Subject: small ducted camera quadcopter

Hello,

We sell FPV gear online and want a ducted "cinewhoop" quadcopter with 2.5-inch propellers, for filming indoors and close to people. We expect to sell 12,000 a year. It ships with its radio receiver, but without battery, camera or video unit, which owners add themselves.

It has to take:
- a four-cell 14.8 V, 850 mAh pack, 60 x 30 x 30 mm and 100 g, with an XT30 plug and a 20 mm strap;
- a 39 g video set: a 20 mm wide camera with M2 side screws, a video unit of up to 30 x 30 x 12 mm with M2 holes on a 20 or 25.5 mm square, and an antenna with a 3 to 3.4 mm stem;
- for some owners, a satellite receiver of 12 x 10 x 5 mm.

It should fit within 175 mm square and weigh no more than 140 g as shipped. With all the above but the satellite receiver, it should hover for five minutes and reach three times its flying weight in thrust for short bursts. The picture must be steady. The camera should tilt up by 30 degrees, and a level 120 degree lens must not see the propellers.

People will fly it into walls. The propellers must be covered from the side all round, and pack and camera must stay on in a 50 g knock. It also travels by parcel, so the boxed craft must survive a 1 m drop. Most returns in this trade are for broken propellers, so owners must be able to change one with a single hex key. Setup is by USB-C, which must be out of reach while the pack is in its seat. Use is in dry air, 0 to 40 °C.

The maker is a moulding and press shop that assembles by hand. It doesn't work fibre laminates.

Regards

---

I start with the weight. The owner adds 139 g. I budget 111 g for the bare craft, but my count of the pieces comes nearer 120 g, so I size for 260 g in flight. That is 0.26 × 9.81 / 4 = 0.64 N per rotor in hover. A 2.5-inch disc has about 0.00316 m², so the air passes at √(0.64 / (2 × 1.2 × 0.00316)) = 9.2 m/s and the ideal power is 5.9 W a rotor. Three times the weight needs 1.9 N a rotor. In a 50 g knock the whole craft pushes with 0.26 × 50 × 9.81 = 128 N.

**Where the propellers go**

With motors on top of the frame, the propellers would turn at about the height of the battery deck. Each disc reaches in to 38.2 − 31.7 = 6.5 mm from the centreline, and a deck for a 30 mm pack is nearly 20 mm wide to each side. They would collide, or the deck would have to climb above the rotors. So I hang the motors under a plate, with the propellers below them. The top is then free for pack and camera. The price is that the deck's shell covers a strip up to 14 mm wide along the inner side of each intake.

The rotor axes stand at ±38.2 mm in x and y. The ducts have a 34.8 mm radius at the throat, which leaves a 6.8 mm web between neighbours and 3.1 mm round the blade tips. That gap is too wide for the duct to add much thrust. I accept it, because a knocked ring can give by 3 mm before it touches a blade.

I could mount the motors on the moulded guard and save a piece. Moist nylon has a modulus of about 1.5 GPa against 72 for aluminium, so equal stiffness needs arms ∛(72 / 1.5) = 3.6 times as thick, or 9 mm, right in the intake. Carbon laminate would be lightest, but the shop doesn't work it. I take 2.5 mm 7075-T6, with two bars of about 4.7 mm to each motor. Full thrust of 3 N at 39 mm gives 117 N mm. Even if one bar took it all, that is 117 / 4.9 mm³ = 24 MPa, against a yield of about 500.

Vibration sets the thickness. I estimate the first arm resonance at 435 Hz, against 350 Hz for the rotors in hover. A 2 mm plate would bring it to about 310 Hz, below hover. At 2.5 mm the rotors still pass through it, near 26,000 rpm, whenever the throttle opens.

**Motors and blades**

The motor is a bought 1303.5 outrunner of 4500 rpm per volt: 66,600 rpm unloaded at 14.8 V, and 2.12 mN m per ampere. It is rated at 12 mN m, with 20 at its peak. I estimate hover at 21,000 rpm and 4 mN m, and full throttle at 45,000 rpm, 3 N and 19 mN m. Hover is easy; full throttle leaves only 5% and is for bursts. Thrust presses the bell toward its base, and two bearings 5.8 mm apart carry the shaft.

The propellers have three blades of about 45 mm pitch. In this shop's moulds polycarbonate needs 1 mm everywhere, and I want trailing edges of 0.5 mm, so they are tinted nylon. Two M2 screws 5 mm apart carry the torque: 20 / 5 = 4 N each.

**The guard and the space in the middle**

At 12,000 a year, moulds pay for every plastic piece. The guard is one nylon moulding, a channel with 1 mm walls, open below so that a plain two-plate mould makes it. Its outer wall reaches 38.2 + 39.7 = 77.9 mm from the centre.

Along the diagonals the ducts leave only 19.2 mm from the centre. The control board's 25.5 mm hole square puts its bosses 18.0 mm out. Set square to the craft, a 6.6 mm boss would reach 21.3 mm and stand in the duct. Turned by 45 degrees, the bosses lie on the axes, where there is room. The board sits on grommets, clamped over 7 mm spacers so that each is squeezed by 0.4 mm however hard the nut is turned. The video unit hangs under the same shelf, inside a belly cover with slots, holes and a port for its socket. Openings 5.5 mm high between cover and guard let the rotors' draught reach the electronics.

**A still picture over four fast rotors**

Camera and pack share one nylon shell, which floats on four silicone dampers. A pack fixed to the frame would load the dampers less, but on the shell its 100 g lowers the shell's natural frequency, which is what keeps vibration out. With the whole payload and about 15 g of shell counted as floating, a 50 g knock pulls with 0.154 × 50 × 9.81 = 76 N, or 19 N a damper when it comes straight. A sideways knock also tips the shell. The pack's centre is 23.7 mm above the middle of the dampers, which stand 19.6 mm apart, so two of them are pulled with up to 76 × 23.7 / (2 × 19.6) = 46 N each. The neck is the weakest place, with 20 mm² of silicone, so it sees 2.3 MPa, where moulded silicones break at some 5 to 10. It should hold, but it will stretch a lot. A soft flange could still fold and slip through its hole, so a barbed plug fills each neck, with a cap wider than the hole.

The camera cheeks stand 20.4 mm apart, far forward, with the pivot 51 mm ahead of centre. From a lens 58 mm ahead, the nearest blade lies 70 degrees off the nose. A curved slot gives the tilt. The shell's mould needs a slide on each side for these holes.

**Wires and assembly**

The battery lead rises through the plate's rear window and the slot in the shell's tail, with a 470 µF capacitor behind the XT30 plug. Three wires from each motor run under its arm to pads that an iron reaches through the arm's window. A six-way lead waits in the belly for the video unit. The USB socket stands upright under a window in the deck, where the pack lies.

Standoffs are pressed into the guard, then the antenna holder and the board go in. The plate comes with motors and dampers already on it and takes four screws, and the motor wires are soldered. The shell is pulled onto the dampers and two retainers close the seats. The covers follow, and the propellers come last. To change a motor, the shell comes off but the plate stays.

**What the brief gets**

- 175 mm square: met, 155.8 mm.
- 140 g as shipped: met at about 120 g by count, to be weighed.
- Five minutes' hover: to be tested. At an estimated 4.5 A, 80% of the pack lasts 0.68 × 60 / 4.5 = 9 minutes.
- Three times the weight in thrust: to be tested. The estimate is 12 / 2.55 = 4.7.
- Steady picture: to be tested, above all the dampers' stiffness and the pass through the arms' resonance near 26,000 rpm. If the picture shakes there, the plate's bars must be made over three times as stiff, to lift the resonance above full throttle's 45,000 rpm.
- 30 degree tilt: met, 35 by the slot.
- Propellers out of a 120 degree picture: met, since the blades stay outside 140 degrees. The rings may show in the lower corners.
- Propellers covered from the side: met. The outer wall runs from 9.8 to about 17 mm above the floor at its lowest point, and the blades from 10 to under 17. Above and below, the ducts are open to fingers. That hazard remains, and the owner's manual must warn of it.
- 50 g knock: to be tested, above all sideways. By a rough sum the retainers then see over 80 MPa at their waist, too much for nylon unless the deck takes over. So they are made of the plate's 7075-T6, which yields at about 500 MPa but costs some machining and 1 g, and the deck under their screws belongs in the test. Ring and strap hooks need the same test.
- 1 m parcel drop: to be tested.
- Dry air, 0 to 40 °C: to be tested, above all the board's heat on a hot day.
- Propeller change with one key: met, two screws from below with a 1.3 mm key.
- USB out of reach under the pack: met. A pack lying beside the craft could still be plugged in, so the board locks the motors for as long as it senses USB power.
- Pack, camera, video unit, antenna and satellite receiver: met by size. The pack lies on the deck, with slots 31.2 mm long for its 20 mm strap. The 20 mm camera has 20.4 mm between the cheeks. The 12 mm video unit has 14.8 mm under the shelf, with holes for both squares. The antenna's bore is 3.5 mm, with ribs that grip thinner stems. The 12 x 10 x 5 mm receiver has a bay 13.6 mm wide, over 15 mm long and 5.7 mm high.
- Radio receiver: included, on the control board, with its antenna tied to the plate's nose.

The trade-off I like least is the flying weight. At about 260 g with the aluminium retainers it is over the 250 g line that many countries draw for registration, and even a carbon plate, about 10 g lighter, would only have brought it to that line. The buyer has yet to say whether that suits his markets. The board also relies on moving air and short bursts: full throttle held in still air would overheat it. So it senses its own temperature and, above a set limit, cuts the throttle back, though never below what hovering takes. The limit is to be found by test, and may shorten bursts on a hot day. There is no switch or fuse; pulling the plug is the isolator.

design.py (build123d, millimetres) builds the pieces and their assembly, and ends with product, the parts list, where each made piece names the folder of its shop programs. Its other words: bodies: what moves as one, the first standing still; joins: how the copies of a body hold; joints: a tree, each at 0 in the pose drawn; flexible: thin and springy; cables: drawn only; order: each copy with the way it comes from, and how far; show: about six seconds of the product at work; in_place: wound, tied or threaded where it sits; yearly: how many are made in a year; spec: the ratings, loads, sizes and flows of such a product; drives: what moves each axis; tools: tool points with their payload; balances: it walks, flies, swims or balances. Part 1 of 2:

FILE: design.py
"""Ducted 2.5-inch pusher quadcopter for filming, as sold bare: without camera, video unit and battery. The nose points to -y."""
from bisect import bisect
from functools import cache
from itertools import accumulate
from math import acos, atan2, cos, degrees, dist, hypot, radians, sin, sqrt, tan

from build123d import *


# Layout
MOTOR_AT = 38.2  # rotor axes, in x and y
POST_AT = 30  # the four posts whose screws join plate, guard and belly cover
PLATE_Z, PLATE_T = 28.5, 2.5
PLATE_TOP = PLATE_Z + PLATE_T
DAMPER_X, DAMPER_Y = 9.8, 24.3
STACK_PITCH = 25.5  # standard flight controller square, set as a diamond
VIDEO_PITCH = 20  # standard video unit square, set as a diamond
STACK_AT, VIDEO_AT = STACK_PITCH / sqrt(2), VIDEO_PITCH / sqrt(2)
M2, M2_PITCH, M2_CLEAR, M2_FREE, M2_PILOT, M2_SINK = 2, 0.4, 2.2, 2.4, 1.6, 4.2  # ISO 273 fine and medium holes
HEAD_D, HEAD_H, HEAD_KEY = 3.5, 1.3, 1.3  # M2 button head
DRAFT, LEAD_IN, PLAY = 1, 0.3, 0.2  # the play is on each side, between two mouldings
SHUT_OFF = 3  # lean of an opening's edge, where steel shuts on steel in the mould
UP = (Align.CENTER, Align.CENTER, Align.MIN)
DOWN = (Align.CENTER, Align.CENTER, Align.MAX)

# Guard
GUARD_WALL = 1
RING_R, BORE_R = 39.7, 34.8
WAIST_R, WAIST_TOP_R = 10.5, 9  # between two rings, at the lower edge and at the plate's level
SKIRT_Z, BORE_Z, THROAT_Z = 9.8, 12.5, 15  # lower edges of the outer and inner walls; narrowest place of a bore
SKID_Z, SKID_HALF, SKID_FLAT, SKID_R = 6.8, 14, 5.5, 22  # the outer wall dips in each waist
BORE_RISE, BORE_RISE_R = 1.5, 40  # outside this radius the inner walls' edge rises by that angle
RING_DRAFT, CROWN_R, CROWN_SLOPE, RING_CHAMFER = 3, 31.5, 9.5, 1
WELL_Z, WELL_X, WELL_Y, WELL_RAMP, WELL_R = 20.5, 26, 41, 50, 3  # the middle is sunk for board, wires and antennas
SHELF_Z, SHELF_T, SHELF_R, SHELF_LEDGE, SHELF_OPEN_R = 16.5, 1.2, 24, 2, 11.8
GAP_HALF, GAP_RUN = 12.4, 3  # air gap between a ring and the belly cover
RIB_Z, RIB_T, RIB_PAD_D, RIB_ANGLES = 14.2, 0.8, 1.4, (0, 45, -45, 80, -80)
NECK_RIB_AT = 45
POST_D, SPIGOT_H = 4.8, 0.8
GATE_AT, GATE_POCKET_D, GATE_POCKET_H, DRILL_POINT = 27.5, 2, 0.2, 118  # the gate is drilled back below the plate's seat on a side web
PILOTS_MEET, PILOT_TIP, PILOT_DRAFT = 20, 1.5, 0.6  # each post is cored right through
STACK_BOSS_D, STACK_BOSS_Z, STACK_GRIP = 6.6, 22.5, 0.08  # the board's four bosses, each with a standoff pressed in from below
VIDEO_BOSS_D, VIDEO_BOSS_Z, VIDEO_PILOT_Z = 4.4, 21.8, 20.8  # for the video unit's M2 screws, which come from below
BAY_PLAN = [(19, 54, 2.5), (19, 72.4, 2), (12.8, 68.7, 4), (8.4, 73, 2.5)]  # bay for a satellite receiver, in the rear waist; its walls blend into the rings
BAY_TILT, BAY_TOP = 23, (60, 20.5)
BAY_WINDOW = (7, 5.5, 65.5)  # width, length, y
BAY_SCREW_X, BAY_SCREW_Y, BAY_BOSS_D, BAY_BOSS_Z = 9.1, 64.4, 3.6, 12
BAY_SCREW_D, BAY_SCREW_L, BAY_PILOT = 1.7, 6, 1.3
PEG_Y, PEG_D, PEG_L = 38.5, 2.6, 2  # locates the antenna holder

# Rear cover
COVER_T, COVER_Z = 1.2, 10.2  # underside between the screws
COVER_PLAN = [(3, 53), (5, 61.8), (11.6, 61.8), (11.6, 67), (4.6, 68), (4.4, 71.2)]
COVER_EAR_D, COVER_SEAT_Z = 5, 10.8
CHANNEL_D, CHANNEL_BORE, CHANNEL_Z, CHANNEL_L = 3.8, 1.8, 15.1, 5.5  # a half-round way for the receiver's lead, at the front end

# Belly cover
BELLY_WALL, BELLY_TIP_AT, BELLY_KNEE_Z, BELLY_TUCK = 1.2, 29.3, 5.3, 2.2
BELLY_FLOOR_R, BELLY_LEG_SLOPE, FOOT_H, FOOT_R, BELLY_ROOM_R = 20.5, 30, 0.5, 19, 26.3
BELLY_SEAT_Z, ARCH_Z, PORT_Z = 9.9, 9.3, 2.4
VENT_D, VENT_RINGS = 2.5, ((3, 4, 0), (8, 8, 0), (13, 12, 15))  # radius, count, first angle
GILL_W, GILL_Z, GILL_STEP, GILL_COUNT, GILL_DEEP = 2.5, 7.8, 7.5, 5, 2.6

# Main plate
PAD_R, EAR_R, RELIEF_D, MOTOR_PCD = 6.8, 4.2, 4.8, 9
ARM_OUTER = [(32.6, 0), (42.2, 36)]
ARM_INNER = [(34.5, 36.9), (20, 23.6)]
PLATE_TAIL = [(14.5, 29), (7.5, 38)]
PLATE_NOSE = [(14.5, 28.6), (8.5, 32.5), (5, 42.3)]
ARM_WINDOW = [(36.3, 32.2, 1.3), (28.8, 4.2, 2.2), (21, 4.8, 6), (13.2, 9.8, 2.2)]  # x, y, corner radius
NUT_WINDOW = [(10.5, -6, 3), (14.3, -6, 2.5), (24, 0, 3), (14.3, 6, 2.5), (10.5, 6, 3)]
LEAD_WINDOW = [(8, 8.5, 2.5), (8, 17.6, 3), (3.5, 22.2, 3)]  # the battery plug passes it, and the USB socket stands in it
CENTRE_WINDOW, WINDOW_R = (16, 12), 3
TIE_SLOT = (6, 2.6, -35.2)  # length, width, y

# Shell
SHELL_WALL, SHELL_EDGE_R, DECK_Z, DECK_T = 1.3, 0.7, 42, 2.4
DECK_UNDER = DECK_Z - DECK_T
SKIN = {  # half outlines from nose to tail, at four heights
    23: [(0, -65.2), (6, -64.3), (11.3, -62.3), (14.6, -58.2), (15.5, -52), (15.7, -45), (16.8, -38), (18.4, -31), (18.9, -25), (19.1, -19), (19.2, -12), (19.2, 0), (19.2, 12), (19, 19), (18.3, 25), (17.1, 30.5), (15, 35.5), (11.4, 40.5), (6.2, 43.8), (0, 44.9)],
    34: [(0, -64), (6, -63.4), (11.1, -61.8), (14.3, -58), (15.2, -52), (15.3, -45), (16.4, -38), (18.1, -31), (18.6, -25), (18.7, -19), (18.8, -12), (18.8, 0), (18.8, 12), (18.6, 19), (17.8, 25), (16.7, 30.3), (14.6, 35.2), (11.1, 40.2), (6.1, 43.5), (0, 44.6)],
    45: [(0, -62.8), (6, -62.4), (10.8, -61.2), (13.8, -57.6), (14.5, -52), (14.3, -45), (15.6, -38), (17.6, -31), (18.1, -25), (18.1, -19), (18.2, -12), (18.2, 0), (18.2, 12), (17.9, 19), (17.1, 25), (16, 30), (14, 34.8), (10.7, 39.8), (5.9, 43.1), (0, 44.2)],
    59: [(0, -61.2), (5.8, -60.9), (10.2, -59.8), (12.4, -56.8), (12.7, -52), (12.4, -45), (13.8, -38), (16.2, -31), (17.1, -25), (17.2, -19), (17.3, -12), (17.3, 0), (17.3, 12), (17, 19), (16.1, 25), (15.1, 29.5), (13.2, 34.2), (10.1, 39.2), (5.6, 42.5), (0, 43.6)]}
RAIL_Z, RAIL_X, CHEEK_X = 43.6, 14.6, 10.2  # the rails lie under the pad's top; the cheeks take a standard 20 mm camera
SHELL_TOP = [(-63.4, 41.5, 0), (-60.3, 55, 5), (-45.7, 57.3, 0), (-41.8, 54.8, 5), (-32, RAIL_Z, 4), (16, RAIL_Z, 6), (23, DECK_Z, 5), (33, DECK_Z, 0), (47, 44.4, 0)]  # y, z, corner radius
SHELL_HEM = [(-68, 23, 0), (-56, 29.8, 12), (-43, 33.5, 20), (-15.5, 33.5, 0), (-7.2, 39.2, 0), (7.2, 39.2, 0), (15.5, 33.5, 0), (33, 33.5, 12), (47, 43.6, 0)]
CHIN_Z, CHIN_SLOPE, LIP_Z, LIP_HALF, LIP_LOW = 25.2, 19, 41.2, 9.4, 35.6
DECK_FRONT, CHEEK_BEND = -40.7, -32.5
SCOOP_FLOOR = [(-41.8, 60), (-43.6, 49), (-47.5, 43), (-53.5, 40), (-57.2, 41.2), (-58.6, 46), (-61, 60)]  # recess for the camera screws
SCOOP_MOUTH = [(-40.8, 60), (-42.4, 48), (-46.5, 41), (-53.8, 36.6), (-58.8, 38), (-60.6, 45), (-63.4, 60)]
SCOOP_X, SCOOP_DEEP = 11.9, 4
PIVOT_Y, PIVOT_Z, TILT_R, TILT_RANGE, TILT_FACE_D = -51.4, 43.9, 6.3, 35, 11
STRAP_SLOT, STRAP_GATE = (15.7, 17.4, 15.6), 7.2  # inner x, outer x, half length; half width of the strap's way in
FLARE = {16.6: [(25, 33), (17, 43.2), (12, 44.4)], 19.6: [(16, 33), (11, 42.8), (9.8, 44)]}  # the side swells round the strap's hooks: x, and half outlines (y, z)
FLARE_LEAN = 1.5
DECK_WINDOW, DECK_WINDOW_PITCH = (12.6, 8.8), 13.9
DRIVER_D = 3.9
LEAD_SLOT, LEAD_SLOT_Y, LEAD_SLIT = (12, 6), 38.3, 3.2
BRIDGE_W, BRIDGE_L, BRIDGE_T, BRIDGE_BOSS_D, BRIDGE_BOSS_Z = 7, 13, 1.2, 4, 35.2  # under each retainer

# Battery pad, dampers, their plugs and retainers
PAD_SIZE, PAD_T, PAD_NOTCH, PAD_WEB = (26, 31.6), 2, 14.6, 17.2
NECK_D, FLANGE_D, FLANGE_T, SHOULDER_D, BALL_D, DAMPER_BORE, HOLLOW_D = 6.4, 9, 1, 9.6, 10.8, 4, 6
SEAT_D, SEAT_Z = 10, 40.6
CAP_D, CAP_T, CAP_HOLE = 7.6, 1.2, 2
STEM_D, STEM_L, BARB_D, BARB_AT = 4.2, 5.5, 4.8, 4.4  # the barb lies in the damper's hollow
RETAINER_HALF, RETAINER_WAIST, RETAINER_SINK = 7, 3, 1.4

# Antenna holder and radio antenna
HOLDER_MOUTH, HOLDER_TILT, HOLDER_D, HOLDER_BORE, HOLDER_W, HOLDER_FRONT = (44, 30.8), 50, 6.2, 3.5, 7, 34.5
HOLDER_GRIP_D, HOLDER_RIB_D, HOLDER_RIB_RUN = 2.8, 0.8, 1.5  # three ribs grip stems of 3 to 3.4
HOLDER_BORE_L, HOLDER_SQUEEZE = 14.5, 0.3  # the plate presses it onto the guard
AERIAL_Y, AERIAL_D, AERIAL_BODY, AERIAL_SPAN, AERIAL_TIP = -39.3, 4.6, 10, 52, (3.4, 8)
AERIAL_Z, AERIAL_OUTLET = PLATE_Z - AERIAL_D / 2, (-3.3, 4.5)
TIE_W, TIE_T, TIE_HEAD = 3.6, 1, (5.8, 5, 3.8)

# Motor 1303.5, measured down from its mounting face
BASE_T, FOOT_D, TUBE_D, TUBE_L, SHAFT_D, SHAFT_L = 2.6, 3.6, 5.4, 8.6, 1.5, 15.3
BEARING_D, BEARING_W, BEARING_AT = 4, 2, (0.8, 6.6)  # 681X
STATOR_D, STATOR_H, STATOR_AT, TEETH, TOOTH_W, COIL_OVER = 13, 3.5, 4.9, 9, 1.2, 1
BELL_D, BELL_WALL, BELL_RIM, BELL_EDGE, MOTOR_H, BELL_HUB_D = 16.3, 0.5, 4.3, 9.9, 11.5, 7.6
POLES, MAGNET_T, AIR_GAP = 12, 0.85, 0.15
PROP_SCREW_PITCH = 5  # standard T-mount

# Propeller, measured down from its seat
HUB_D, HUB_H, BLADES, CAMBER, ROOT_R = 10, 5, 3, 0.03, 0.8
BLADE = [  # distance from the axis; trailing edge across and down; leading edge across and down; greatest thickness; thickness of the trailing edge
    (2, -2.4, 3, 3, 2.4, 2.8, 1.6), (6, -2.1, 3.8, 6, 2, 2.8, 1.2), (9, -2.4, 5.7, 8, 1, 1.9, 0.6), (11.5, -2.9, 6.7, 8.8, 0.5, 1.4, 0.5),
    (15, -1.5, 5.8, 9.3, 0.7, 1.2, 0.5), (20, -0.6, 4.9, 8.9, 1.5, 1, 0.5), (26, -0.1, 4.2, 6.8, 2.3, 0.8, 0.5), (31.5, 0.5, 3.8, 3.6, 3.1, 0.7, 0.5)]
SWELL = 2.5  # brings a section to its greatest thickness, a third of the chord behind the nose
SEAT_LEVEL = PLATE_Z - MOTOR_H
ROTORS = {  # side in x and y, turning sense from above, angle of the first blade
    "front right": (-1, -1, 1, 160), "front left": (1, -1, -1, 22), "rear left": (1, 1, 1, -15), "rear right": (-1, 1, -1, 206)}

# Control board, in its own axes, which lie along the craft's diagonals
BOARD_T, BOARD_HOLE, BOARD_TURN = 1.6, 4, 45
STAGES = [(0, -1), (90, 1), (180, -1), (270, 1)]  # the direction of each power stage, and the side on which its arm's window lies
BOARD_EDGE = [(18.5, -12.5), (18.5, -3), (21, 0), (21, 10)]  # toward the motor and toward the window, under which the board has an ear
PHASE_PADS, PHASE_HOLE = [(19.4, 4.2), (19.4, 6.7), (19.4, 9.2)], 1.1  # likewise; an iron reaches them through the window
STANDOFF_AF, STANDOFF_L, STANDOFF_TAP, STUD_L = 4, 5, 3.5, 10  # male-female M2
SPACER_D, SPACER_L, SPACER_PLAY = 3, 7, 0.1
GROMMET_D, GROMMET_FLANGE, GROMMET_SQUEEZE = 5.5, 2.2, 0.4
STACK_SEAT_Z = SHELF_Z + STANDOFF_L
BOARD_Z = STACK_BOSS_Z + GROMMET_FLANGE
BOARD_TOP = BOARD_Z + BOARD_T
BATTERY_PADS, BATTERY_HOLE = {"plus": (8.2, 16.2), "minus": (16.2, 8.2)}, 2.3
VIDEO_SOCKET_AT, COAX_SOCKET_AT = (0, 15.4), (-15.45, -4.8)
USB_Y, USB_SHELL, USB_WALL, USB_TONGUE = 13.2, (8.94, 3.16, 5.5), 0.3, (6.69, 0.7, 4.5)  # USB-C, upright under the deck's rear window
SH_WAYS, SH_PITCH, SH_SOCKET, SH_NOSE, SH_GRIP = 6, 1, (2.9, 8, 4.25), (7, 2, 3.4), (2.8, 9, 1.6)  # JST SH
UFL_D, UFL_H, UFL_BASE, UFL_LEAD_AT, UFL_TAIL, COAX_D, COAX_LOOP_R = 2, 1.25, 0.35, 1.7, 3, 1.13, 4.5  # U.FL
LOOSE_PLUG_AT = 10.4  # the video unit's plug lies in the belly, behind the port

# Screw lengths
MOTOR_SCREW_L, PROP_SCREW_L, FRAME_SCREW_L, RETAINER_SCREW_L = 5, 7, 8, 5

# Battery lead: the capacitor lies along the wires, behind the XT30 plug
LEAD_END, LEAD_HEADING = (-5.9, 48, 65.3), 123
CAN_D, CAN_L, LEG_D, WIRE_D, SLEEVE_T = 10, 16, 0.6, 2.3, 0.3
XT30_SIZE, XT30_PITCH, XT30_CUP, XT30_AT = (10.2, 5.2, 9.6), 5, 2.5, (21, -1.8, 1.6)
XT30_KEY_R, XT30_CORNER_R = 2, 0.6

MOTOR_PLACES = [(sx * MOTOR_AT, sy * MOTOR_AT) for sx, sy, _, _ in ROTORS.values()]
DAMPER_PLACES = [(sx * DAMPER_X, sy * DAMPER_Y) for sy in (-1, 1) for sx in (-1, 1)]


def slope(angle):
    return tan(radians(angle))


def polar(r, angle):
    return r * cos(radians(angle)), r * sin(radians(angle))


def both_sides(half):
    """A closed outline from its +x half."""
    return [*half, *[(-x, *rest) for x, *rest in reversed(half)]]


def rounded_outline(corners):
    """A face from corners (u, v, radius)."""
    with BuildSketch() as outline:
        with BuildLine():
            Polyline([c[:2] for c in corners], close=True)
        make_face()
        for u, v, r in corners:
            if r:
                fillet(outline.vertices().sort_by_distance((u, v, 0))[0], r)
    return outline.sketch


def side_prism(corners, half_width):
    """An outline (y, z, radius) drawn across the craft."""
    with BuildPart() as prism:
        with BuildSketch(Plane.YZ):
            add(rounded_outline(corners))
        extrude(amount=half_width, both=True)
    return prism.part


def turned(profile):
    """A profile (r, z) turned about z."""
    with BuildPart() as body:
        with BuildSketch(Plane.XZ):
            with BuildLine():
                Polyline(profile, close=True)
            make_face()
        revolve(axis=Axis.Z)
    return body.part


def pin(d, z_tip, z_root):
    """A drafted boss or core pin, d across at its tip."""
    return turned([(0, z_tip), (d / 2, z_tip), (d / 2 + abs(z_root - z_tip) * slope(DRAFT), z_root), (0, z_root)])


# ---------------------------------------------------------------- guard

def clover(wall, z):
    """Outline of the four merged rings at height z, inset by wall."""
    inset = wall + (z - SKIRT_Z) * slope(RING_DRAFT)
    r, blend = RING_R - inset, WAIST_R + wall + (WAIST_TOP_R - WAIST_R) * (z - SKIRT_Z) / (PLATE_TOP - SKIRT_Z)
    turn = degrees(acos(MOTOR_AT / (r + blend)))
    waist = MOTOR_AT + (r + blend) * sin(radians(turn)) - blend
    start, middle, end = (Vector(MOTOR_AT, MOTOR_AT) + Vector(polar(r, a)) for a in (turn - 90, 45, 180 - turn))
    with BuildSketch(Plane.XY.offset(z)) as outline:
        with BuildLine():
            for a in range(0, 360, 90):
                ThreePointArc([p.rotate(Axis.Z, a) for p in (start, middle, end)])
                ThreePointArc([p.rotate(Axis.Z, a) for p in (end, Vector(0, waist), start.rotate(Axis.Z, 90))])
        make_face()
    return outline.sketch


def crown_z(r):
    return PLATE_Z - max(r - CROWN_R, 0) * slope(CROWN_SLOPE)


def bores(grow=0, lean=1, throat=THROAT_Z):
    """The four ducts. They widen both ways from the throat; lean = -1 narrows them instead."""
    r = BORE_R + grow
    duct = turned([(0, 0), (r + lean * throat * slope(DRAFT), 0), (r, throat), (r + lean * (PLATE_TOP - throat) * slope(DRAFT), PLATE_TOP), (0, PLATE_TOP)])
    return [Pos(x, y) * Rot(0, 0, 45 if x * y > 0 else -45) * Rot(0, 0, 0 if x < 0 else 180) * duct for x, y in MOTOR_PLACES]


def well(inset):
    """The sunk middle of the guard, with a ramp at front and rear."""
    run = (PLATE_TOP - WELL_Z) / slope(WELL_RAMP)
    with BuildPart() as sunk:
        with BuildSketch(Plane.XY.offset(WELL_Z - inset)):
            Rectangle(2 * (WELL_X + inset), 2 * (WELL_Y + inset / 2))
        with BuildSketch(Plane.XY.offset(PLATE_TOP - inset)):
            Rectangle(2 * (WELL_X + inset + 0.2), 2 * (WELL_Y + inset / 2 + run))
        loft()
        fillet(sunk.edges().group_by(Axis.Z)[0].filter_by(Axis.X), WELL_R + inset)
    return sunk.part


@cache
def guard_body(inset):
    """The guard's solid form, inset from its skin; the inset ones run out below."""
    low = SKID_Z - 0.5 - inset
    with BuildPart() as body:
        loft([clover(inset, low).face(), clover(inset, PLATE_TOP).face()], ruled=True)
        add(turned([(0, 0), (100, 0), (100, crown_z(100) - inset), (CROWN_R, PLATE_Z - inset), (0, PLATE_Z - inset)]), rotation=(0, 0, 45), mode=Mode.INTERSECT)
        rim = [e for e in body.edges() if all((p := e @ t).Z > THROAT_Z and hypot(p.X, p.Y) > NECK_RIB_AT for t in (0, 0.5, 1))]
        chamfer(rim, RING_CHAMFER - 0.55 * inset)
        with BuildPart() as bay:
            with BuildSketch(Plane.XY.offset(low)):
                add(rounded_outline(both_sides(BAY_PLAN)))
                if inset:
                    offset(amount=-inset)
            extrude(amount=BAY_TOP[1] + 2 - low, dir=(0, 0, 1))
            draft(bay.faces().sort_by(Axis.Z)[1:-1], Plane.XY.offset(SKID_Z), RING_DRAFT)
            split(bisect_by=Plane((0, BAY_TOP[0], BAY_TOP[1] - inset), z_dir=(0, slope(BAY_TILT), 1)), keep=Keep.BOTTOM)
        add(well(inset), mode=Mode.SUBTRACT)
    return body.part


def air_gaps(z, reach=26, turns=(45, 135, 225, 315)):
    """Notches between the four legs: their flat lies at z, their mouth at the inner walls' lower edge."""
    way = 1 if z > BORE_Z else -1
    half = [(GAP_HALF - GAP_RUN, z, 2), (GAP_HALF, BORE_Z - way * 0.01, 0), (GAP_HALF, BORE_Z - way, 0)]
    with BuildPart() as gap:
        with BuildSketch(Plane.YZ.offset(14)):
            add(rounded_outline(both_sides(half)))
        extrude(amount=reach - 14, dir=(1, 0, 0))
    return [Rot(0, 0, a) * gap.part for a in turns]


def guard_ribs():
    """Cross ribs and screw bosses in the channel."""
    with BuildPart() as rib:
        with BuildSketch(Plane.XY.offset(RIB_Z)):
            with Locations((BORE_R + 3, 0)):
                Rectangle(4.6, RIB_T)
            with Locations((BORE_R + 2.4, 0)):
                Circle(RIB_PAD_D / 2)
        extrude(amount=PLATE_Z - BORE_Z, taper=-0.5)
    with BuildPart() as post:
        add(pin(POST_D, BORE_Z - SPIGOT_H, PLATE_Z))
        with BuildSketch(Plane.XY.offset(BORE_Z + 0.5)):
            Rectangle(RIB_T, 9)
        extrude(amount=PLATE_Z - BORE_Z - 1, taper=-0.5)
        with BuildSketch(Plane.XY.offset(WELL_Z - GUARD_WALL - 0.3)):
            Rectangle(POST_AT - WELL_X, POST_D - 0.6, align=(Align.MAX, Align.CENTER))  # joins it to the end of the web
        extrude(amount=PLATE_Z - WELL_Z + 1, taper=-0.5)
    ribs = [Rot(0, 0, q) * Pos(MOTOR_AT, MOTOR_AT) * Rot(0, 0, 45 + a) * rib.part for q in range(0, 360, 90) for a in RIB_ANGLES]
    with BuildPart() as cross:
        with BuildSketch(Plane.XY.offset(BORE_Z + 0.5)):
            with PolarLocations(NECK_RIB_AT, 4):
                Rectangle(RIB_T, 8)
        extrude(amount=PLATE_Z - BORE_Z, taper=-0.5)
    bosses = [Pos(s * BAY_SCREW_X, BAY_SCREW_Y) * pin(BAY_BOSS_D, BAY_BOSS_Z, PLATE_Z) for s in (-1, 1)]
    return [*ribs, *cross.solids(), *bosses, *[Rot(0, 0, q) * Pos(POST_AT, 0) * post.part for q in range(0, 360, 90)]]


def shelf_well():
    """The hollow over the shelf that carries the board and the video unit."""
    with BuildPart() as hollow:
        add(pin(2 * SHELF_R, SHELF_Z + SHELF_T, PLATE_TOP - 1))
        add(bores(GUARD_WALL + 0.1, -1, SHELF_Z), mode=Mode.SUBTRACT)
    return hollow.part


@cache
def guard_room(inset):
    """The channel that is open from below."""
    with BuildPart() as room:
        add(guard_body(inset))
        add(bores(inset, 1, 1), mode=Mode.SUBTRACT)
        add(turned([(0, SHELF_Z + GUARD_WALL - inset), (SHELF_R + inset, SHELF_Z + GUARD_WALL - inset), (SHELF_R + inset + 0.25, PLATE_TOP), (0, PLATE_TOP)]), mode=Mode.SUBTRACT)
    return room.part


@cache
def make_guard():
    with BuildPart() as guard:
        add(guard_body(0))
        add(under_skirt(), mode=Mode.SUBTRACT)
        add(bores(), mode=Mode.SUBTRACT)
        add(guard_room(GUARD_WALL).cut(*guard_ribs()), mode=Mode.SUBTRACT)
        add(under_rings(), mode=Mode.SUBTRACT)
        add(air_gaps(THROAT_Z - 0.2), mode=Mode.SUBTRACT)
        add(shelf_well(), mode=Mode.SUBTRACT)
        with BuildSketch(Plane.XY.offset(SHELF_Z - 0.5)):
            Rectangle(2 * (MOTOR_AT * sqrt(2) - BORE_R - SHELF_LEDGE), 13, rotation=45)
            Rectangle(2 * (MOTOR_AT * sqrt(2) - BORE_R - SHELF_LEDGE), 13, rotation=-45)
            Circle(SHELF_OPEN_R)
        extrude(amount=SHELF_T + 1, mode=Mode.SUBTRACT)
        with PolarLocations(STACK_AT, 4):
            add(pin(STACK_BOSS_D, STACK_BOSS_Z, SHELF_Z + 0.5))
        with PolarLocations(VIDEO_AT, 4):
            add(pin(VIDEO_BOSS_D, VIDEO_BOSS_Z, SHELF_Z + 0.5))
        with Locations((0, POST_AT), (0, -POST_AT)):
            add(pin(POST_D, PLATE_Z, WELL_Z - 0.5))
        add(guard_holes_below() + guard_holes_above(), mode=Mode.SUBTRACT)
        add(gate_pocket(), mode=Mode.SUBTRACT)
    return guard.part


def under_skirt(reach=100):
    """All that lies below the outer wall's lower edge."""
    edge = side_prism(both_sides([(SKID_FLAT, SKID_Z, SKID_R), (SKID_HALF, SKIRT_Z, SKID_R), (reach, SKIRT_Z, 0), (reach, -10, 0)]), reach)
    with BuildPart() as below:
        add(edge)
        add(edge, rotation=(0, 0, 90), mode=Mode.INTERSECT)
    return below.part


def under_rings():
    """The inner walls end higher than the outer one."""
    with BuildPart() as room:
        with Locations(*[(x, y, 0) for x, y in MOTOR_PLACES]):
            Cylinder(BORE_R + GUARD_WALL + 0.25, THROAT_Z, align=UP)
        add(turned([(0, BORE_Z), (BORE_RISE_R, BORE_Z), (100, BORE_Z + (100 - BORE_RISE_R) * slope(BORE_RISE)), (100, WELL_Z), (0, WELL_Z)]), mode=Mode.SUBTRACT)
    return room.part


def pilot(mouth, grow, end=PILOTS_MEET):
    """The cored hole in a boss or in one end of a post, with a lead-in for the screw."""
    way, r = 1 if mouth > end else -1, PILOT_TIP / 2 + grow
    wide = r + abs(mouth - end) * slope(PILOT_DRAFT)
    return turned([(0, end), (r, end), (wide, mouth - way * LEAD_IN), (wide + 2 * LEAD_IN, mouth + way * LEAD_IN), (0, mouth + way * LEAD_IN)])


def standoff_pocket(grow):
    """A hexagon with a lead-in: it keeps the standoff from falling out, and from turning with its nut."""
    with BuildPart() as pocket:
        for z, flare in ((SHELF_Z - LEAD_IN, 2 * LEAD_IN), (SHELF_Z + LEAD_IN, 0), (STACK_SEAT_Z + grow, 0)):
            with BuildSketch(Plane.XY.offset(z)):
                RegularPolygon((STANDOFF_AF - STACK_GRIP) / 2 + grow + flare, 6, major_radius=False, rotation=30)
        loft(ruled=True)
    return pocket.part


def gate_pocket():
    r = GATE_POCKET_D / 2
    return Pos(GATE_AT, 0, PLATE_Z) * turned([(0, -GATE_POCKET_H - r / slope(DRILL_POINT / 2)), (r, -GATE_POCKET_H), (r, 1), (0, 1)])


def guard_holes_below(grow=0):
    holes = [Rot(0, 0, q) * Pos(POST_AT, 0) * pilot(BORE_Z - SPIGOT_H, grow) for q in range(0, 360, 90)]
    holes += [Rot(0, 0, q) * Pos(STACK_AT, 0) * standoff_pocket(grow) for q in range(0, 360, 90)]
    holes += [Rot(0, 0, q) * Pos(VIDEO_AT, 0) * pilot(SHELF_Z, grow, VIDEO_PILOT_Z + grow) for q in range(0, 360, 90)]
    return holes + [Pos(s * BAY_SCREW_X, BAY_SCREW_Y, BAY_BOSS_Z - 1) * Solid.make_cylinder(BAY_PILOT / 2 + grow, BAY_SCREW_L + 0.5 + grow) for s in (-1, 1)]


def guard_holes_above(grow=0):
    holes = [Rot(0, 0, q) * Pos(POST_AT, 0) * pilot(PLATE_Z, grow) for q in range(0, 360, 90)]
    if grow:
        return holes
    r = SPACER_D / 2 + SPACER_PLAY
    spacer_hole = turned([(0, STACK_SEAT_Z - 0.5), (r, STACK_SEAT_Z - 0.5), (r, STACK_BOSS_Z - LEAD_IN), (r + 2 * LEAD_IN, STACK_BOSS_Z + LEAD_IN), (0, STACK_BOSS_Z + LEAD_IN)])
    holes += [Rot(0, 0, q) * Pos(STACK_AT, 0) * spacer_hole for q in range(0, 360, 90)]
    with BuildPart() as openings:
        with BuildSketch(Plane.XY.offset(WELL_Z - 2)):
            with Locations((0, PEG_Y)):
                Circle(PEG_D / 2)
        extrude(amount=2.5)
        with BuildSketch(Plane.XY.offset(BAY_TOP[1] - 7)):
            with Locations((0, BAY_WINDOW[2])):
                RectangleRounded(*BAY_WINDOW[:2], 2)
        extrude(amount=8)
    return holes + list(openings.solids())


def cover_channel(width):
    """A groove with a round floor, open upward."""
    with BuildPart() as groove:
        with BuildSketch(Plane.XZ.offset(1 - COVER_PLAN[0][1])):
            with Locations((0, CHANNEL_Z + 2)):
                SlotCenterToCenter(4, width, rotation=90)
        extrude(amount=-CHANNEL_L - 1)
    return groove.part


@cache
def make_rear_cover():
    """Closes the bay for the optional satellite receiver."""
    with BuildPart() as cover:
        with BuildSketch():
            add(rounded_outline(both_sides([(x, y, 2 if x > 10 else 1.2) for x, y in COVER_PLAN])))
        extrude(amount=WELL_Z, dir=(0, 0, 1))
        split(bisect_by=Plane((0, BAY_SCREW_Y, COVER_Z), z_dir=(0, slope(BAY_TILT), 1)), keep=Keep.TOP)
        with BuildSketch(Plane.XZ.offset(-COVER_PLAN[0][1])):
            with Locations((0, CHANNEL_Z)):
                Circle(CHANNEL_D / 2)
        extrude(amount=-CHANNEL_L)
        split(bisect_by=Plane((0, BAY_SCREW_Y, COVER_Z + COVER_T), z_dir=(0, slope(BAY_TILT), 1)), keep=Keep.BOTTOM)
        add(cover_channel(CHANNEL_BORE), mode=Mode.SUBTRACT)
        with Locations((BAY_SCREW_X, BAY_SCREW_Y), (-BAY_SCREW_X, BAY_SCREW_Y)):
            with Locations((0, 0, BAY_BOSS_Z)):
                Cylinder(COVER_EAR_D / 2 - 0.2, BAY_BOSS_Z - COVER_SEAT_Z + 0.5, align=DOWN)
                Cylinder(BAY_BOSS_D / 2 + PLAY, 3, align=UP, mode=Mode.SUBTRACT)
                Cylinder(BAY_SCREW_D / 2 + 0.1, 4, mode=Mode.SUBTRACT)
            with Locations((0, 0, COVER_SEAT_Z)):
                Cylinder(BAY_SCREW_D, 3, align=DOWN, mode=Mode.SUBTRACT)
    return cover.part


# ---------------------------------------------------------------- belly cover

def star(inset, z):
    """The space between the four ducts, with a round tip on each leg."""
    centre, tip = Vector(MOTOR_AT, MOTOR_AT), Vector(BELLY_TIP_AT, 0)
    r = BORE_R + inset
    start = centre + (tip - centre).normalized() * r
    end, middle = Vector(start.Y, start.X), centre - centre.normalized() * r
    point = Vector(0, BELLY_TIP_AT + (tip - centre).length - r)
    with BuildSketch(Plane.XY.offset(z)) as outline:
        with BuildLine():
            for a in range(0, 360, 90):
                ThreePointArc([p.rotate(Axis.Z, a) for p in (start, middle, end)])
                ThreePointArc([p.rotate(Axis.Z, a) for p in (end, point, start.rotate(Axis.Z, 90))])
        make_face()
    return outline.sketch


@cache
def belly_body(inset):
    """The tub's solid form, inset from its skin; the inset ones run out above and stop short of the legs."""
    floor, top = (FOOT_H + inset, BORE_Z + 1) if inset else (0, BORE_Z)
    tuck = BELLY_TUCK * (1 - floor / BELLY_KNEE_Z)
    lean = (BORE_Z - BELLY_KNEE_Z) * slope(1.5)
    rise = inset / cos(radians(BELLY_LEG_SLOPE))
    with BuildPart() as body:
        loft([star(inset + lean + tuck, floor).face(), star(inset + lean, BELLY_KNEE_Z).face(), star(inset + (BORE_Z - top) * slope(1.5), top).face()], ruled=True)
        edge = BELLY_ROOM_R + BELLY_WALL - inset if inset else 40
        add(turned([(0, rise - slope(BELLY_LEG_SLOPE)), (BELLY_FLOOR_R - 1, rise - slope(BELLY_LEG_SLOPE)), (edge, rise + (edge - BELLY_FLOOR_R) * slope(BELLY_LEG_SLOPE)), (edge + 0.3, top + 1), (0, top + 1)]), mode=Mode.INTERSECT)
    return body.part


def gills():
    """Five slots in each of three sides, with leaning flanks and ends; their width is that at half height."""
    flare = (GILL_Z / 2 + 1) * slope(SHUT_OFF)
    with BuildPart() as gill:
        with BuildSketch(Plane.YZ.offset(-BORE_R + 1)):
            add(rounded_outline(both_sides([(GILL_W / 2 + flare, -1, 0), (GILL_W / 2 - GILL_Z / 2 * slope(SHUT_OFF), GILL_Z, 1)])))
        extrude(amount=GILL_DEEP + 2, dir=(-1, 0, 0))
        split(bisect_by=Plane((-BORE_R - GILL_DEEP, 0, FOOT_H), z_dir=(1, 0, -slope(SHUT_OFF))), keep=Keep.TOP)
    steps = [GILL_STEP * (k - GILL_COUNT // 2) for k in range(GILL_COUNT)]
    return [Rot(0, 0, q) * Pos(MOTOR_AT, MOTOR_AT) * Rot(0, 0, 45 + a) * gill.part for q in (0, 90, 180) for a in steps]


def belly_openings(reach=26):
    """An arch in three sides, and the port for the video unit's socket and card in the fourth."""
    with BuildPart() as port:
        with BuildSketch(Plane.YZ.offset(14)):
            add(rounded_outline(both_sides([(GAP_HALF - (BORE_Z + 1 - PORT_Z) * slope(SHUT_OFF), PORT_Z, 2.5), (GAP_HALF, BORE_Z + 1, 0)])))
        extrude(amount=reach - 14, dir=(1, 0, 0))
    return [*air_gaps(ARCH_Z, reach, (45, 135, 225)), Rot(0, 0, -45) * port.part]


@cache
def make_belly_cover():
    with BuildPart() as belly:
        add(belly_body(0))
        add(turned([(0, -1), (FOOT_R + 1, -1), (FOOT_R - 0.5, FOOT_H), (0, FOOT_H)]), mode=Mode.SUBTRACT)  # leaves four feet
        add(belly_body(BELLY_WALL), mode=Mode.SUBTRACT)
        add(belly_openings() + gills(), mode=Mode.SUBTRACT)
        for r, count, first in VENT_RINGS:
            with PolarLocations(r, count, first):
                Cylinder(VENT_D / 2, 2 * PORT_Z, mode=Mode.SUBTRACT)
        with PolarLocations(POST_AT, 4):
            add(pin(M2_SINK, BELLY_SEAT_Z, 0), mode=Mode.SUBTRACT)
            with Locations((0, 0, BORE_Z)):
                Cylinder(POST_D / 2 + PLAY, 2 * SPIGOT_H, mode=Mode.SUBTRACT)
                Cylinder(M2_FREE / 2, BORE_Z, mode=Mode.SUBTRACT)
    return belly.part


# ---------------------------------------------------------------- main plate

def motor_screw_places():
    """Three of the four holes of each motor's 9 mm circle."""
    r = MOTOR_PCD / 2
    return [(x + dx, y + dy) for x, y in MOTOR_PLACES for dx, dy in ((r, 0), (-r, 0), (0, r if y > 0 else -r))]


@cache
def plate_outline():
    arm = [*ARM_OUTER, (MOTOR_AT, MOTOR_AT), *ARM_INNER]
    half = [*[(x, -y) for x, y in reversed(arm + PLATE_NOSE)], *arm[1:], *PLATE_TAIL]
    with BuildSketch() as outline:
        with BuildLine():
            Polyline(both_sides(half), close=True)
        make_face()
        with Locations(*MOTOR_PLACES):
            Circle(PAD_R)
        with Locations((POST_AT, 0), (-POST_AT, 0)):
            Circle(EAR_R)
        seams = [v for v in outline.vertices() if abs(v.Y) < 0.01 or (abs(v.X) > MOTOR_AT - PAD_R and abs(v.Y) > MOTOR_AT - 0.01)]
        fillet([v for v in outline.vertices() if v not in seams], 2)
        for sx, sy, _, _ in ROTORS.values():
            add(rounded_outline([(sx * x, sy * y, r) for x, y, r in ARM_WINDOW[::sx * sy]]), mode=Mode.SUBTRACT)
        with PolarLocations(0, 3, 180, 270):
            add(rounded_outline(NUT_WINDOW), mode=Mode.SUBTRACT)
        add(rounded_outline(both_sides(LEAD_WINDOW)), mode=Mode.SUBTRACT)
        RectangleRounded(*CENTRE_WINDOW, WINDOW_R, mode=Mode.SUBTRACT)
        with Locations((0, TIE_SLOT[2])):
            SlotOverall(*TIE_SLOT[:2], mode=Mode.SUBTRACT)
    return outline.sketch


@cache
def make_main_plate():
    with BuildPart() as plate:
        extrude(plate_outline(), PLATE_T, dir=(0, 0, 1))
        with Locations(Plane.XY.offset(PLATE_T)):
            with Locations(*motor_screw_places()):
                Hole(M2_CLEAR / 2)
            with PolarLocations(POST_AT, 4):
                Hole(M2_FREE / 2)
            with Locations(*MOTOR_PLACES):
                Hole(RELIEF_D / 2)
            with Locations(*DAMPER_PLACES):
                Hole(NECK_D / 2)
    return plate.part


# ---------------------------------------------------------------- shell

@cache
def shell_skin(inset):
    """The shell's sides, from under the chin to over the cheeks."""
    first = next(iter(SKIN.values()))
    steps = [0, *accumulate(dist(a, b) for a, b in zip(first, first[1:]))]
    levels = []
    for z, half in SKIN.items():
        around = [(-half[1][0], half[1][1]), *half, (-half[-2][0], half[-2][1])]
        inward = [Vector(a[1] - b[1], b[0] - a[0]).normalized() for a, b in zip(around, around[2:])]
        side = Edge.make_spline([Vector(x, y, z) + n * inset for (x, y), n in zip(half, inward)], [Vector(1, 0.08).normalized(), Vector(-1, 0)], parameters=steps, scale=False)
        levels.append(Face(Wire([side, Edge.make_line(side @ 1, side @ 0)])))
    with BuildPart() as skin:
        loft(levels)
        mirror(about=Plane.YZ)
    return skin.part


def scoops(grow):
    """The recess in each cheek, open at the top."""
    sections = []
    for x, outline in ((SCOOP_X - grow, SCOOP_FLOOR), (SCOOP_X + SCOOP_DEEP - grow / 2, SCOOP_MOUTH)):
        points = [Vector(x - (z - PIVOT_Z) * slope(DRAFT), PIVOT_Y + (y - PIVOT_Y) * (1 + grow / 10), z - grow) for y, z in outline]
        sections.append(Face(Wire([Edge.make_spline(points, parameters=[0, 12, 19, 26, 31, 37, 51]), Edge.make_line(points[-1], points[0])])))
    with BuildPart() as scoop:
        loft(sections, ruled=True)
        extrude(sections[1], 4, dir=(1, 0, 0))
        mirror(about=Plane.YZ)
    return scoop.part


def under_hem(reach=30):
    """All that lies below the shell's lower edge."""
    with BuildPart() as below:
        add(side_prism([(-80, 10, 0), (-80, SHELL_HEM[0][1], 0), *SHELL_HEM, (60, SHELL_HEM[-1][1], 0), (60, 10, 0)], reach))
        with BuildSketch(Plane.XZ.offset(50)):
            with BuildLine():
                Polyline([(0, CHIN_Z), (reach, CHIN_Z + reach * slope(CHIN_SLOPE)), (reach, 10), (-reach, 10), (-reach, CHIN_Z + reach * slope(CHIN_SLOPE))], close=True)
            make_face()
        extrude(amount=30, dir=(0, -1, 0))
    return below.part


def lens_notch():
    """The round notch in the chin, under the lens."""
    with BuildPart() as notch:
        with BuildSketch(Plane.XZ.offset(59)):
            with BuildLine():
                ThreePointArc((-LIP_HALF, LIP_Z), (0, LIP_LOW), (LIP_HALF, LIP_Z))
                Polyline((LIP_HALF, LIP_Z), (LIP_HALF, LIP_Z + 1), (-LIP_HALF, LIP_Z + 1), (-LIP_HALF, LIP_Z))
            make_face()
        extrude(amount=8, dir=(0, -1, 0))
    return notch.part


def shell_channel():
    """The trough between rails and cheeks, for battery and camera."""
    with BuildPart() as channel:
        with BuildSketch(Plane.XY.offset(LIP_Z)):
            add(rounded_outline(both_sides([(CHEEK_X, -70, 0), (CHEEK_X, DECK_FRONT - 1, 6), (RAIL_X, CHEEK_BEND, 6), (RAIL_X, 30, 0)])))
        extrude(amount=18, dir=(0, 0, 1), taper=-0.6)
        with Locations((0, DECK_FRONT, DECK_Z)):
            Box(40, 80, 3, align=(Align.CENTER, Align.MIN, Align.MAX), mode=Mode.SUBTRACT)
    return channel.part


@cache
def shell_room(inset):
    """The hollow under the deck and behind the chin."""
    with BuildPart() as room:
        with Locations((0, 0, DECK_UNDER + SHELL_WALL - inset)):
            Box(50, 140, 30, align=DOWN)
        add(scoops(inset), mode=Mode.SUBTRACT)
        with Locations((0, DECK_FRONT + SHELL_WALL - inset, LIP_Z)):
            Box(2 * (CHEEK_X + SHELL_WALL - inset), 30, 10, align=(Align.CENTER, Align.MAX, Align.MAX))
        add(shell_skin(inset), mode=Mode.INTERSECT)
    return room.part


def retainer_outline(grow):
    with BuildSketch() as outline:
        with BuildLine():
            for s in (1, -1):
                x, end, waist = s * (DAMPER_X + grow), s * (RETAINER_HALF + grow), s * (RETAINER_WAIST + grow)
                Spline((x, end), (x / 2, (end + waist) / 2), (0, waist), (-x / 2, (end + waist) / 2), (-x, end), tangents=[(-s, 0), (-s, 0)])
                Line((-x, end), (-x, -end))
        make_face()
    return outline.sketch


def camera_holes():
    """Pivot hole, curved clamp slot and their spot face in the +x cheek."""
    with BuildPart() as holes:
        with BuildSketch(Plane.YZ.offset(CHEEK_X - 0.5)):
            with Locations((PIVOT_Y, PIVOT_Z)):
                Circle(M2_CLEAR / 2)
                SlotArc(Edge.make_circle(TILT_R, start_angle=90 - TILT_RANGE, end_angle=90), M2_CLEAR)
        extrude(amount=2.5)
        with BuildSketch(Plane.YZ.offset(SCOOP_X - 0.3)):
            with Locations((PIVOT_Y + 1.4, PIVOT_Z + TILT_R / 2)):
                Circle(TILT_FACE_D / 2)
        extrude(amount=25, taper=-DRAFT)
    return holes.part


def strap_ways():
    """A slot along each rail for the battery strap, and the gate through which the strap is slipped in."""
    inner, outer, half = STRAP_SLOT
    with BuildPart() as ways:
        with BuildSketch(Plane.XY.offset(DECK_UNDER - 0.2)):
            add(rounded_outline([(inner, -half, 0.4), (outer - 0.5, -half, 0.4), (outer, -half + 4.5, 0), (outer, -STRAP_GATE, 0), (22, -STRAP_GATE, 0),
                                 (22, STRAP_GATE, 0), (outer, STRAP_GATE, 0), (outer, half - 4.5, 0), (outer - 0.5, half, 0.4), (inner, half, 0.4)]))
        extrude(amount=6, dir=(0, 0, 1), taper=-0.6)
        with Locations((inner + 1, 0, DECK_UNDER - 0.1)):
            Box(22 - inner - 1, 2 * STRAP_GATE, 2, align=(Align.MIN, Align.CENTER, Align.MAX))
        mirror(about=Plane.YZ)
    return ways.part


def flares():
    """The raised panel on each side, with slanting flanks; its top forms the strap's two hooks."""
    with BuildPart() as flare:
        loft([Face(Wire.make_polygon([(x - (z - half[0][1]) * slope(FLARE_LEAN), y, z) for y, z in both_sides(half)])) for x, half in FLARE.items()], ruled=True)
        fillet(flare.faces().sort_by(Axis.X)[-1].edges().sort_by(Axis.Z)[1:], SHELL_EDGE_R)
        mirror(about=Plane.YZ)
    return flare.part


def lead_slot():
    with BuildPart() as slot:
        with BuildSketch(Plane.XY.offset(DECK_UNDER - 0.2)):
            with Locations((0, LEAD_SLOT_Y)):
                RectangleRounded(*LEAD_SLOT, 2.6)
                Rectangle(LEAD_SLIT, 9, align=(Align.CENTER, Align.MIN))
        extrude(amount=6, taper=-0.6)
    return slot.part

@cache
def make_shell():
    with BuildPart() as shell:
        add(shell_skin(0))
        add(side_prism([(-70, 15, 0), (-70, SHELL_TOP[0][1], 0), *SHELL_TOP, (SHELL_TOP[-1][0], 15, 0)], 25), mode=Mode.INTERSECT)
        fillet([e for e in shell.edges() if abs((e @ 0.5).X) > 1 and (e @ 0.5).Z > LIP_Z], SHELL_EDGE_R)
        add(flares())
        add([under_hem(), shell_channel(), scoops(0), shell_room(SHELL_WALL), lens_notch(), strap_ways(), lead_slot()], mode=Mode.SUBTRACT)
        add([camera_holes(), camera_holes().mirror(Plane.YZ)], mode=Mode.SUBTRACT)
        with Locations((0, DAMPER_Y), (0, -DAMPER_Y)):
            with Locations((0, 0, DECK_UNDER + 0.5)):
                Box(BRIDGE_W, BRIDGE_L, BRIDGE_T + 0.5, align=DOWN)
            add(pin(BRIDGE_BOSS_D, BRIDGE_BOSS_Z, DECK_UNDER))
            with Locations((0, 0, DECK_UNDER)):
                Cylinder(M2_PILOT / 2, 10, mode=Mode.SUBTRACT)
        with BuildSketch(Plane.XY.offset(DECK_UNDER)):
            with Locations((0, DAMPER_Y), (0, -DAMPER_Y)):
                add(retainer_outline(PLAY))
        extrude(amount=DECK_T + 0.5, dir=(0, 0, 1), mode=Mode.SUBTRACT)
        with Locations(*DAMPER_PLACES):
            add(damper_seat(), mode=Mode.SUBTRACT)
        with BuildSketch(Plane.XY.offset(DECK_UNDER - BRIDGE_T - 0.5)):
            with GridLocations(0, DECK_WINDOW_PITCH, 1, 3):
                RectangleRounded(*DECK_WINDOW, WINDOW_R)
            with Locations((0, POST_AT + 0.3), (0, -POST_AT - 0.3)):
                Circle(DRIVER_D / 2)
        extrude(amount=DECK_T + BRIDGE_T + 1, taper=-0.6, mode=Mode.SUBTRACT)
    return shell.part


def damper_seat():
    top = RAIL_Z + 0.5
    return turned([(0, DECK_UNDER - 0.1), (NECK_D / 2, DECK_UNDER - 0.1), (NECK_D / 2, SEAT_Z), (SEAT_D / 2, SEAT_Z), (SEAT_D / 2 + (top - SEAT_Z) * slope(DRAFT), top), (0, top)])


@cache
def make_retainer():
    """Closes the inner halves of two damper seats."""
    with BuildPart() as retainer:
        with BuildSketch(Plane.XY.offset(DECK_UNDER)):
            add(retainer_outline(0))
        extrude(amount=DECK_T, dir=(0, 0, 1))
        with GridLocations(2 * DAMPER_X, 0, 2, 1):
            add(damper_seat(), mode=Mode.SUBTRACT)
        with Locations((0, 0, DECK_Z)):
            CounterBoreHole(M2_CLEAR / 2, M2_SINK / 2, RETAINER_SINK)
    return retainer.part


@cache
def make_damper():
    # A hollow ball with a neck and a flange at each end
    foot, head, middle = PLATE_Z - FLANGE_T, SEAT_Z + FLANGE_T, (PLATE_TOP + DECK_UNDER) / 2
    low, high = foot + BARB_AT, head - BARB_AT  # the ends of the hollow, behind which the two plugs' barbs catch
    with BuildPart() as damper:
        with BuildSketch(Plane.XZ):
            with BuildLine():
                Polyline((BARB_D / 2, low), (DAMPER_BORE / 2, low - 2 * LEAD_IN), (DAMPER_BORE / 2, foot), (FLANGE_D / 2 - 0.4, foot), (FLANGE_D / 2, foot + 0.4),
                         (FLANGE_D / 2, PLATE_Z), (NECK_D / 2, PLATE_Z), (NECK_D / 2, PLATE_TOP), (SHOULDER_D / 2, PLATE_TOP))
                ThreePointArc((SHOULDER_D / 2, PLATE_TOP), (BALL_D / 2, middle), (SHOULDER_D / 2, DECK_UNDER))
                Polyline((SHOULDER_D / 2, DECK_UNDER), (NECK_D / 2, DECK_UNDER), (NECK_D / 2, SEAT_Z), (FLANGE_D / 2, SEAT_Z), (FLANGE_D / 2, head - 0.4),
                         (FLANGE_D / 2 - 0.4, head), (DAMPER_BORE / 2, head), (DAMPER_BORE / 2, high + 2 * LEAD_IN), (BARB_D / 2, high))
                ThreePointArc((BARB_D / 2, high), (HOLLOW_D / 2, (low + high) / 2), (BARB_D / 2, low))
            make_face()
        revolve(axis=Axis.Z)
    return damper.part


@cache
def make_damper_plug():
    """One fills each neck of a damper; its cap is wider than the seat, so the neck can't pull out."""
    with BuildPart() as plug:
        Cylinder(CAP_D / 2, CAP_T, align=UP)
        fillet(plug.edges().group_by(Axis.Z)[-1], 0.5)
        add(turned([(0, 0), (STEM_D / 2, 0), (STEM_D / 2, LEAD_IN - BARB_AT), (BARB_D / 2, -BARB_AT), (DAMPER_BORE / 2 - LEAD_IN, -STEM_L), (0, -STEM_L)]))
        with Locations((0, 0, CAP_T)):
            Hole(CAP_HOLE / 2)
    return plug.part


PAD_CORNERS = both_sides([(PAD_NOTCH / 2, -PAD_WEB / 2, 3.5), (PAD_NOTCH / 2, -PAD_SIZE[1] / 2, 1.5), (PAD_SIZE[0] / 2, -PAD_SIZE[1] / 2, 1.5),
                          (PAD_SIZE[0] / 2, PAD_SIZE[1] / 2, 1.5), (PAD_NOTCH / 2, PAD_SIZE[1] / 2, 1.5), (PAD_NOTCH / 2, PAD_WEB / 2, 3.5)])


@cache
def make_battery_pad():
    with BuildPart() as pad:
        with BuildSketch():
            add(rounded_outline(PAD_CORNERS))
            RectangleRounded(*DECK_WINDOW, WINDOW_R, mode=Mode.SUBTRACT)
        extrude(amount=PAD_T, dir=(0, 0, 1))
    return pad.part


# ---------------------------------------------------------------- antennas

HOLDER_PLACE = Pos(0, *HOLDER_MOUTH) * Rot(HOLDER_TILT - 90, 0, 0)


def holder_bore():
    """The bore for the stem, less three round ribs that run in from its mouth."""
    at = (HOLDER_GRIP_D + HOLDER_RIB_D) / 2
    with BuildPart() as bore:
        Cylinder(HOLDER_BORE / 2, HOLDER_BORE_L, align=DOWN)
        with PolarLocations(at, 3, 90):
            add(turned([(0, -LEAD_IN), (HOLDER_RIB_D / 2, -LEAD_IN - HOLDER_RIB_RUN), (HOLDER_RIB_D / 2, -HOLDER_BORE_L), (0, -HOLDER_BORE_L)]), mode=Mode.SUBTRACT)
    return bore.part


@cache
def make_antenna_holder():
    """Takes the video antenna's stem. Its origin is the tube's mouth, with the tube along -z."""
    top, ramp_z = PLATE_Z + HOLDER_SQUEEZE, crown_z(WELL_Y + 5)
    ramp_y = WELL_Y + (ramp_z - WELL_Z) / slope(WELL_RAMP)
    foot = [(HOLDER_FRONT + 2, WELL_Z, 0), (WELL_Y, WELL_Z, WELL_R), (ramp_y, ramp_z, 0), (WELL_Y, PLATE_Z - 1, 0), (PLATE_TAIL[-1][1], top, 0), (HOLDER_FRONT, top, 0), (HOLDER_FRONT, WELL_Z + 4, 3)]
    with BuildPart() as holder:
        Cylinder(HOLDER_D / 2, 8, align=DOWN)
        with Locations(HOLDER_PLACE.inverse()):
            add(side_prism(foot, HOLDER_W / 2))
            with Locations((0, PEG_Y, WELL_Z)):
                Cylinder(PEG_D / 2, PEG_L, align=DOWN)
        add(holder_bore(), mode=Mode.SUBTRACT)
    return holder.part


@cache
def make_radio_antenna():
    with BuildPart() as aerial:
        with Locations(Rot(0, 90, 0)):
            Cylinder(AERIAL_D / 2, AERIAL_BODY)
            fillet(aerial.edges().filter_by(GeomType.CIRCLE), 1)
            Cylinder(0.65, AERIAL_SPAN - AERIAL_TIP[1])
        with BuildSketch():
            with GridLocations(AERIAL_SPAN - AERIAL_TIP[1], 0, 2, 1):
                RectangleRounded(AERIAL_TIP[1], AERIAL_TIP[0], AERIAL_TIP[0] / 2 - 0.2)
            split(bisect_by=Plane.XZ)
        revolve(axis=Axis.X)
        with Locations(Pos(AERIAL_OUTLET[0], 0) * Rot(-90, 0, 0)):
            Cylinder(1.1, AERIAL_OUTLET[1], align=UP)  # the coaxial lead's outlet
    return aerial.part


@cache
def make_cable_tie():
    """Drawn shut round the plate's nose and the radio antenna."""
    front, back, low = -PLATE_NOSE[-1][1], TIE_SLOT[2] - TIE_SLOT[1] / 2, AERIAL_Z - AERIAL_D / 2
    with BuildPart() as tie:
        add(side_prism([(front - TIE_T, low - TIE_T, 3.8), (back + TIE_T, low - TIE_T, 3.8), (back + TIE_T, PLATE_TOP + TIE_T, TIE_T), (front - TIE_T, PLATE_TOP + TIE_T, TIE_T)], TIE_W / 2))
        add(side_prism([(front, low, 2.3), (back, low, 2.3), (back, PLATE_TOP, 0), (front, PLATE_TOP, 0)], TIE_W), mode=Mode.SUBTRACT)
        with Locations((0, back - 1.2, PLATE_TOP)):
            Box(*TIE_HEAD, align=UP)
    return tie.part


# ---------------------------------------------------------------- motor and propeller

@cache
def make_motor_base():
    with BuildPart() as base:
        with BuildSketch():
            Circle(TUBE_D / 2 + 0.6)
            for a in (0, 90):
                SlotOverall(MOTOR_PCD + FOOT_D, FOOT_D, rotation=a)
        extrude(amount=-BASE_T)
        Cylinder(MOTOR_PCD / 2 + FOOT_D / 2 + 0.1, 0.8, align=DOWN)
        Cylinder(TUBE_D / 2, TUBE_L, align=DOWN)
        Hole(BEARING_D / 2 - 0.5, TUBE_L)
        Hole(BEARING_D / 2, BEARING_AT[0] + BEARING_W)
        with Locations((0, 0, -BEARING_AT[1])):
            Cylinder(BEARING_D / 2, BEARING_W, align=DOWN, mode=Mode.SUBTRACT)
        with PolarLocations(MOTOR_PCD / 2, 4):
            Hole(M2 / 2, BASE_T)
    return base.part


@cache
def make_motor_bearing():
    with BuildPart() as bearing:
        Cylinder(BEARING_D / 2, BEARING_W, align=DOWN)
        Hole(SHAFT_D / 2, BEARING_W)
        with BuildSketch(Plane.XY, Plane.XY.offset(-BEARING_W)):
            Circle(BEARING_D / 2 - 0.35)
            Circle(SHAFT_D / 2 + 0.3, mode=Mode.SUBTRACT)
        extrude(amount=0.15, both=True, mode=Mode.SUBTRACT)  # shields
    return bearing.part


@cache
def make_motor_stator():
    with BuildPart() as stator:
        with BuildSketch(Plane.XY.offset(-STATOR_AT)):
            Circle(STATOR_D / 2)
            Circle(STATOR_D / 2 - 0.5, mode=Mode.SUBTRACT)
            with PolarLocations(STATOR_D / 2, TEETH, 180 / TEETH):
                Rectangle(2, 1, mode=Mode.SUBTRACT)
            with PolarLocations(STATOR_D / 4, TEETH):
                Rectangle(STATOR_D / 2 - 0.4, TOOTH_W)
            Circle(TUBE_D / 2 + 0.6)
            Circle(TUBE_D / 2, mode=Mode.SUBTRACT)
        extrude(amount=-STATOR_H)
    return stator.part


@cache
def make_motor_windings():
    with BuildPart() as coil:
        for r, w in ((TUBE_D / 2 + 0.7, TOOTH_W + 1.4), (STATOR_D / 2 - 0.8, TOOTH_W + 2.2)):
            with BuildSketch(Plane.YZ.offset(r)):
                with Locations((0, -STATOR_AT - STATOR_H / 2)):
                    RectangleRounded(w, STATOR_H + 2 * COIL_OVER, w / 2 - 0.2)
        loft()
        with Locations((0, 0, -STATOR_AT)):
            Box(STATOR_D, TOOTH_W, STATOR_H, align=DOWN, mode=Mode.SUBTRACT)
    with BuildPart() as windings:
        with PolarLocations(0, TEETH):
            add(coil.part)
    return windings.part


@cache
def make_motor_magnets():
    """Twelve magnets in their bed of glue."""
    with BuildPart() as magnets:
        with BuildSketch(Plane.XY.offset(-BELL_RIM - 0.2)):
            Circle(BELL_D / 2 - BELL_WALL)
            Circle(STATOR_D / 2 + AIR_GAP, mode=Mode.SUBTRACT)
            with PolarLocations(STATOR_D / 2 + AIR_GAP, POLES):
                Rectangle(2 * MAGNET_T - 0.2, 0.8, mode=Mode.SUBTRACT)
        extrude(amount=-STATOR_H - 0.8)
    return magnets.part


@cache
def make_motor_bell():
    r, hub = BELL_D / 2, BELL_HUB_D / 2
    with BuildPart() as bell:
        add(turned([(r, -BELL_RIM), (r, -BELL_EDGE), (r - 0.8, -BELL_EDGE - 0.7), (hub + 1, -MOTOR_H), (SHAFT_D / 2, -MOTOR_H), (SHAFT_D / 2, -TUBE_L), (SHAFT_D / 2 + 0.3, -TUBE_L),
                    (SHAFT_D / 2 + 0.5, -MOTOR_H + 2), (hub, -MOTOR_H + 2), (hub + 0.6, -MOTOR_H + 1), (r - BELL_WALL, -BELL_EDGE + 0.4), (r - BELL_WALL, -BELL_RIM)]))
        with BuildSketch(Plane.XY.offset(-MOTOR_H)):
            with PolarLocations(r - 2.3, 6, 30):
                RectangleRounded(2, 3.6, 0.8)
        extrude(amount=2.2, mode=Mode.SUBTRACT)
        with GridLocations(PROP_SCREW_PITCH, 0, 2, 1):
            Cylinder(M2 / 2, 2 * MOTOR_H, mode=Mode.SUBTRACT)
    return bell.part


@cache
def make_motor_shaft():
    """With the clip that keeps the bell on."""
    with BuildPart() as shaft:
        with Locations((0, 0, -0.1)):
            Cylinder(SHAFT_D / 2, SHAFT_L - 0.1, align=DOWN)
        chamfer(shaft.edges().filter_by(GeomType.CIRCLE), 0.15)
        with Locations((0, 0, -BEARING_AT[0])):
            Cylinder(1.5, 0.3, align=UP)
    return shaft.part


def blade_line(row, hand, t, thick=0):
    """The point at t along a section, from trailing to leading edge: on the mean line, or on the back (thick > 0) or the face (thick < 0)."""
    u, v0, down0, v1, down1, *_ = row
    chord = Vector(0, hand * (v1 - v0), down0 - down1)
    rise = CAMBER * chord.length * 4 * t * (1 - t) + thick / 2
    return Vector(u, hand * v0, -down0) + chord * t + Vector(0, 0, rise * chord.length / abs(chord.Y))
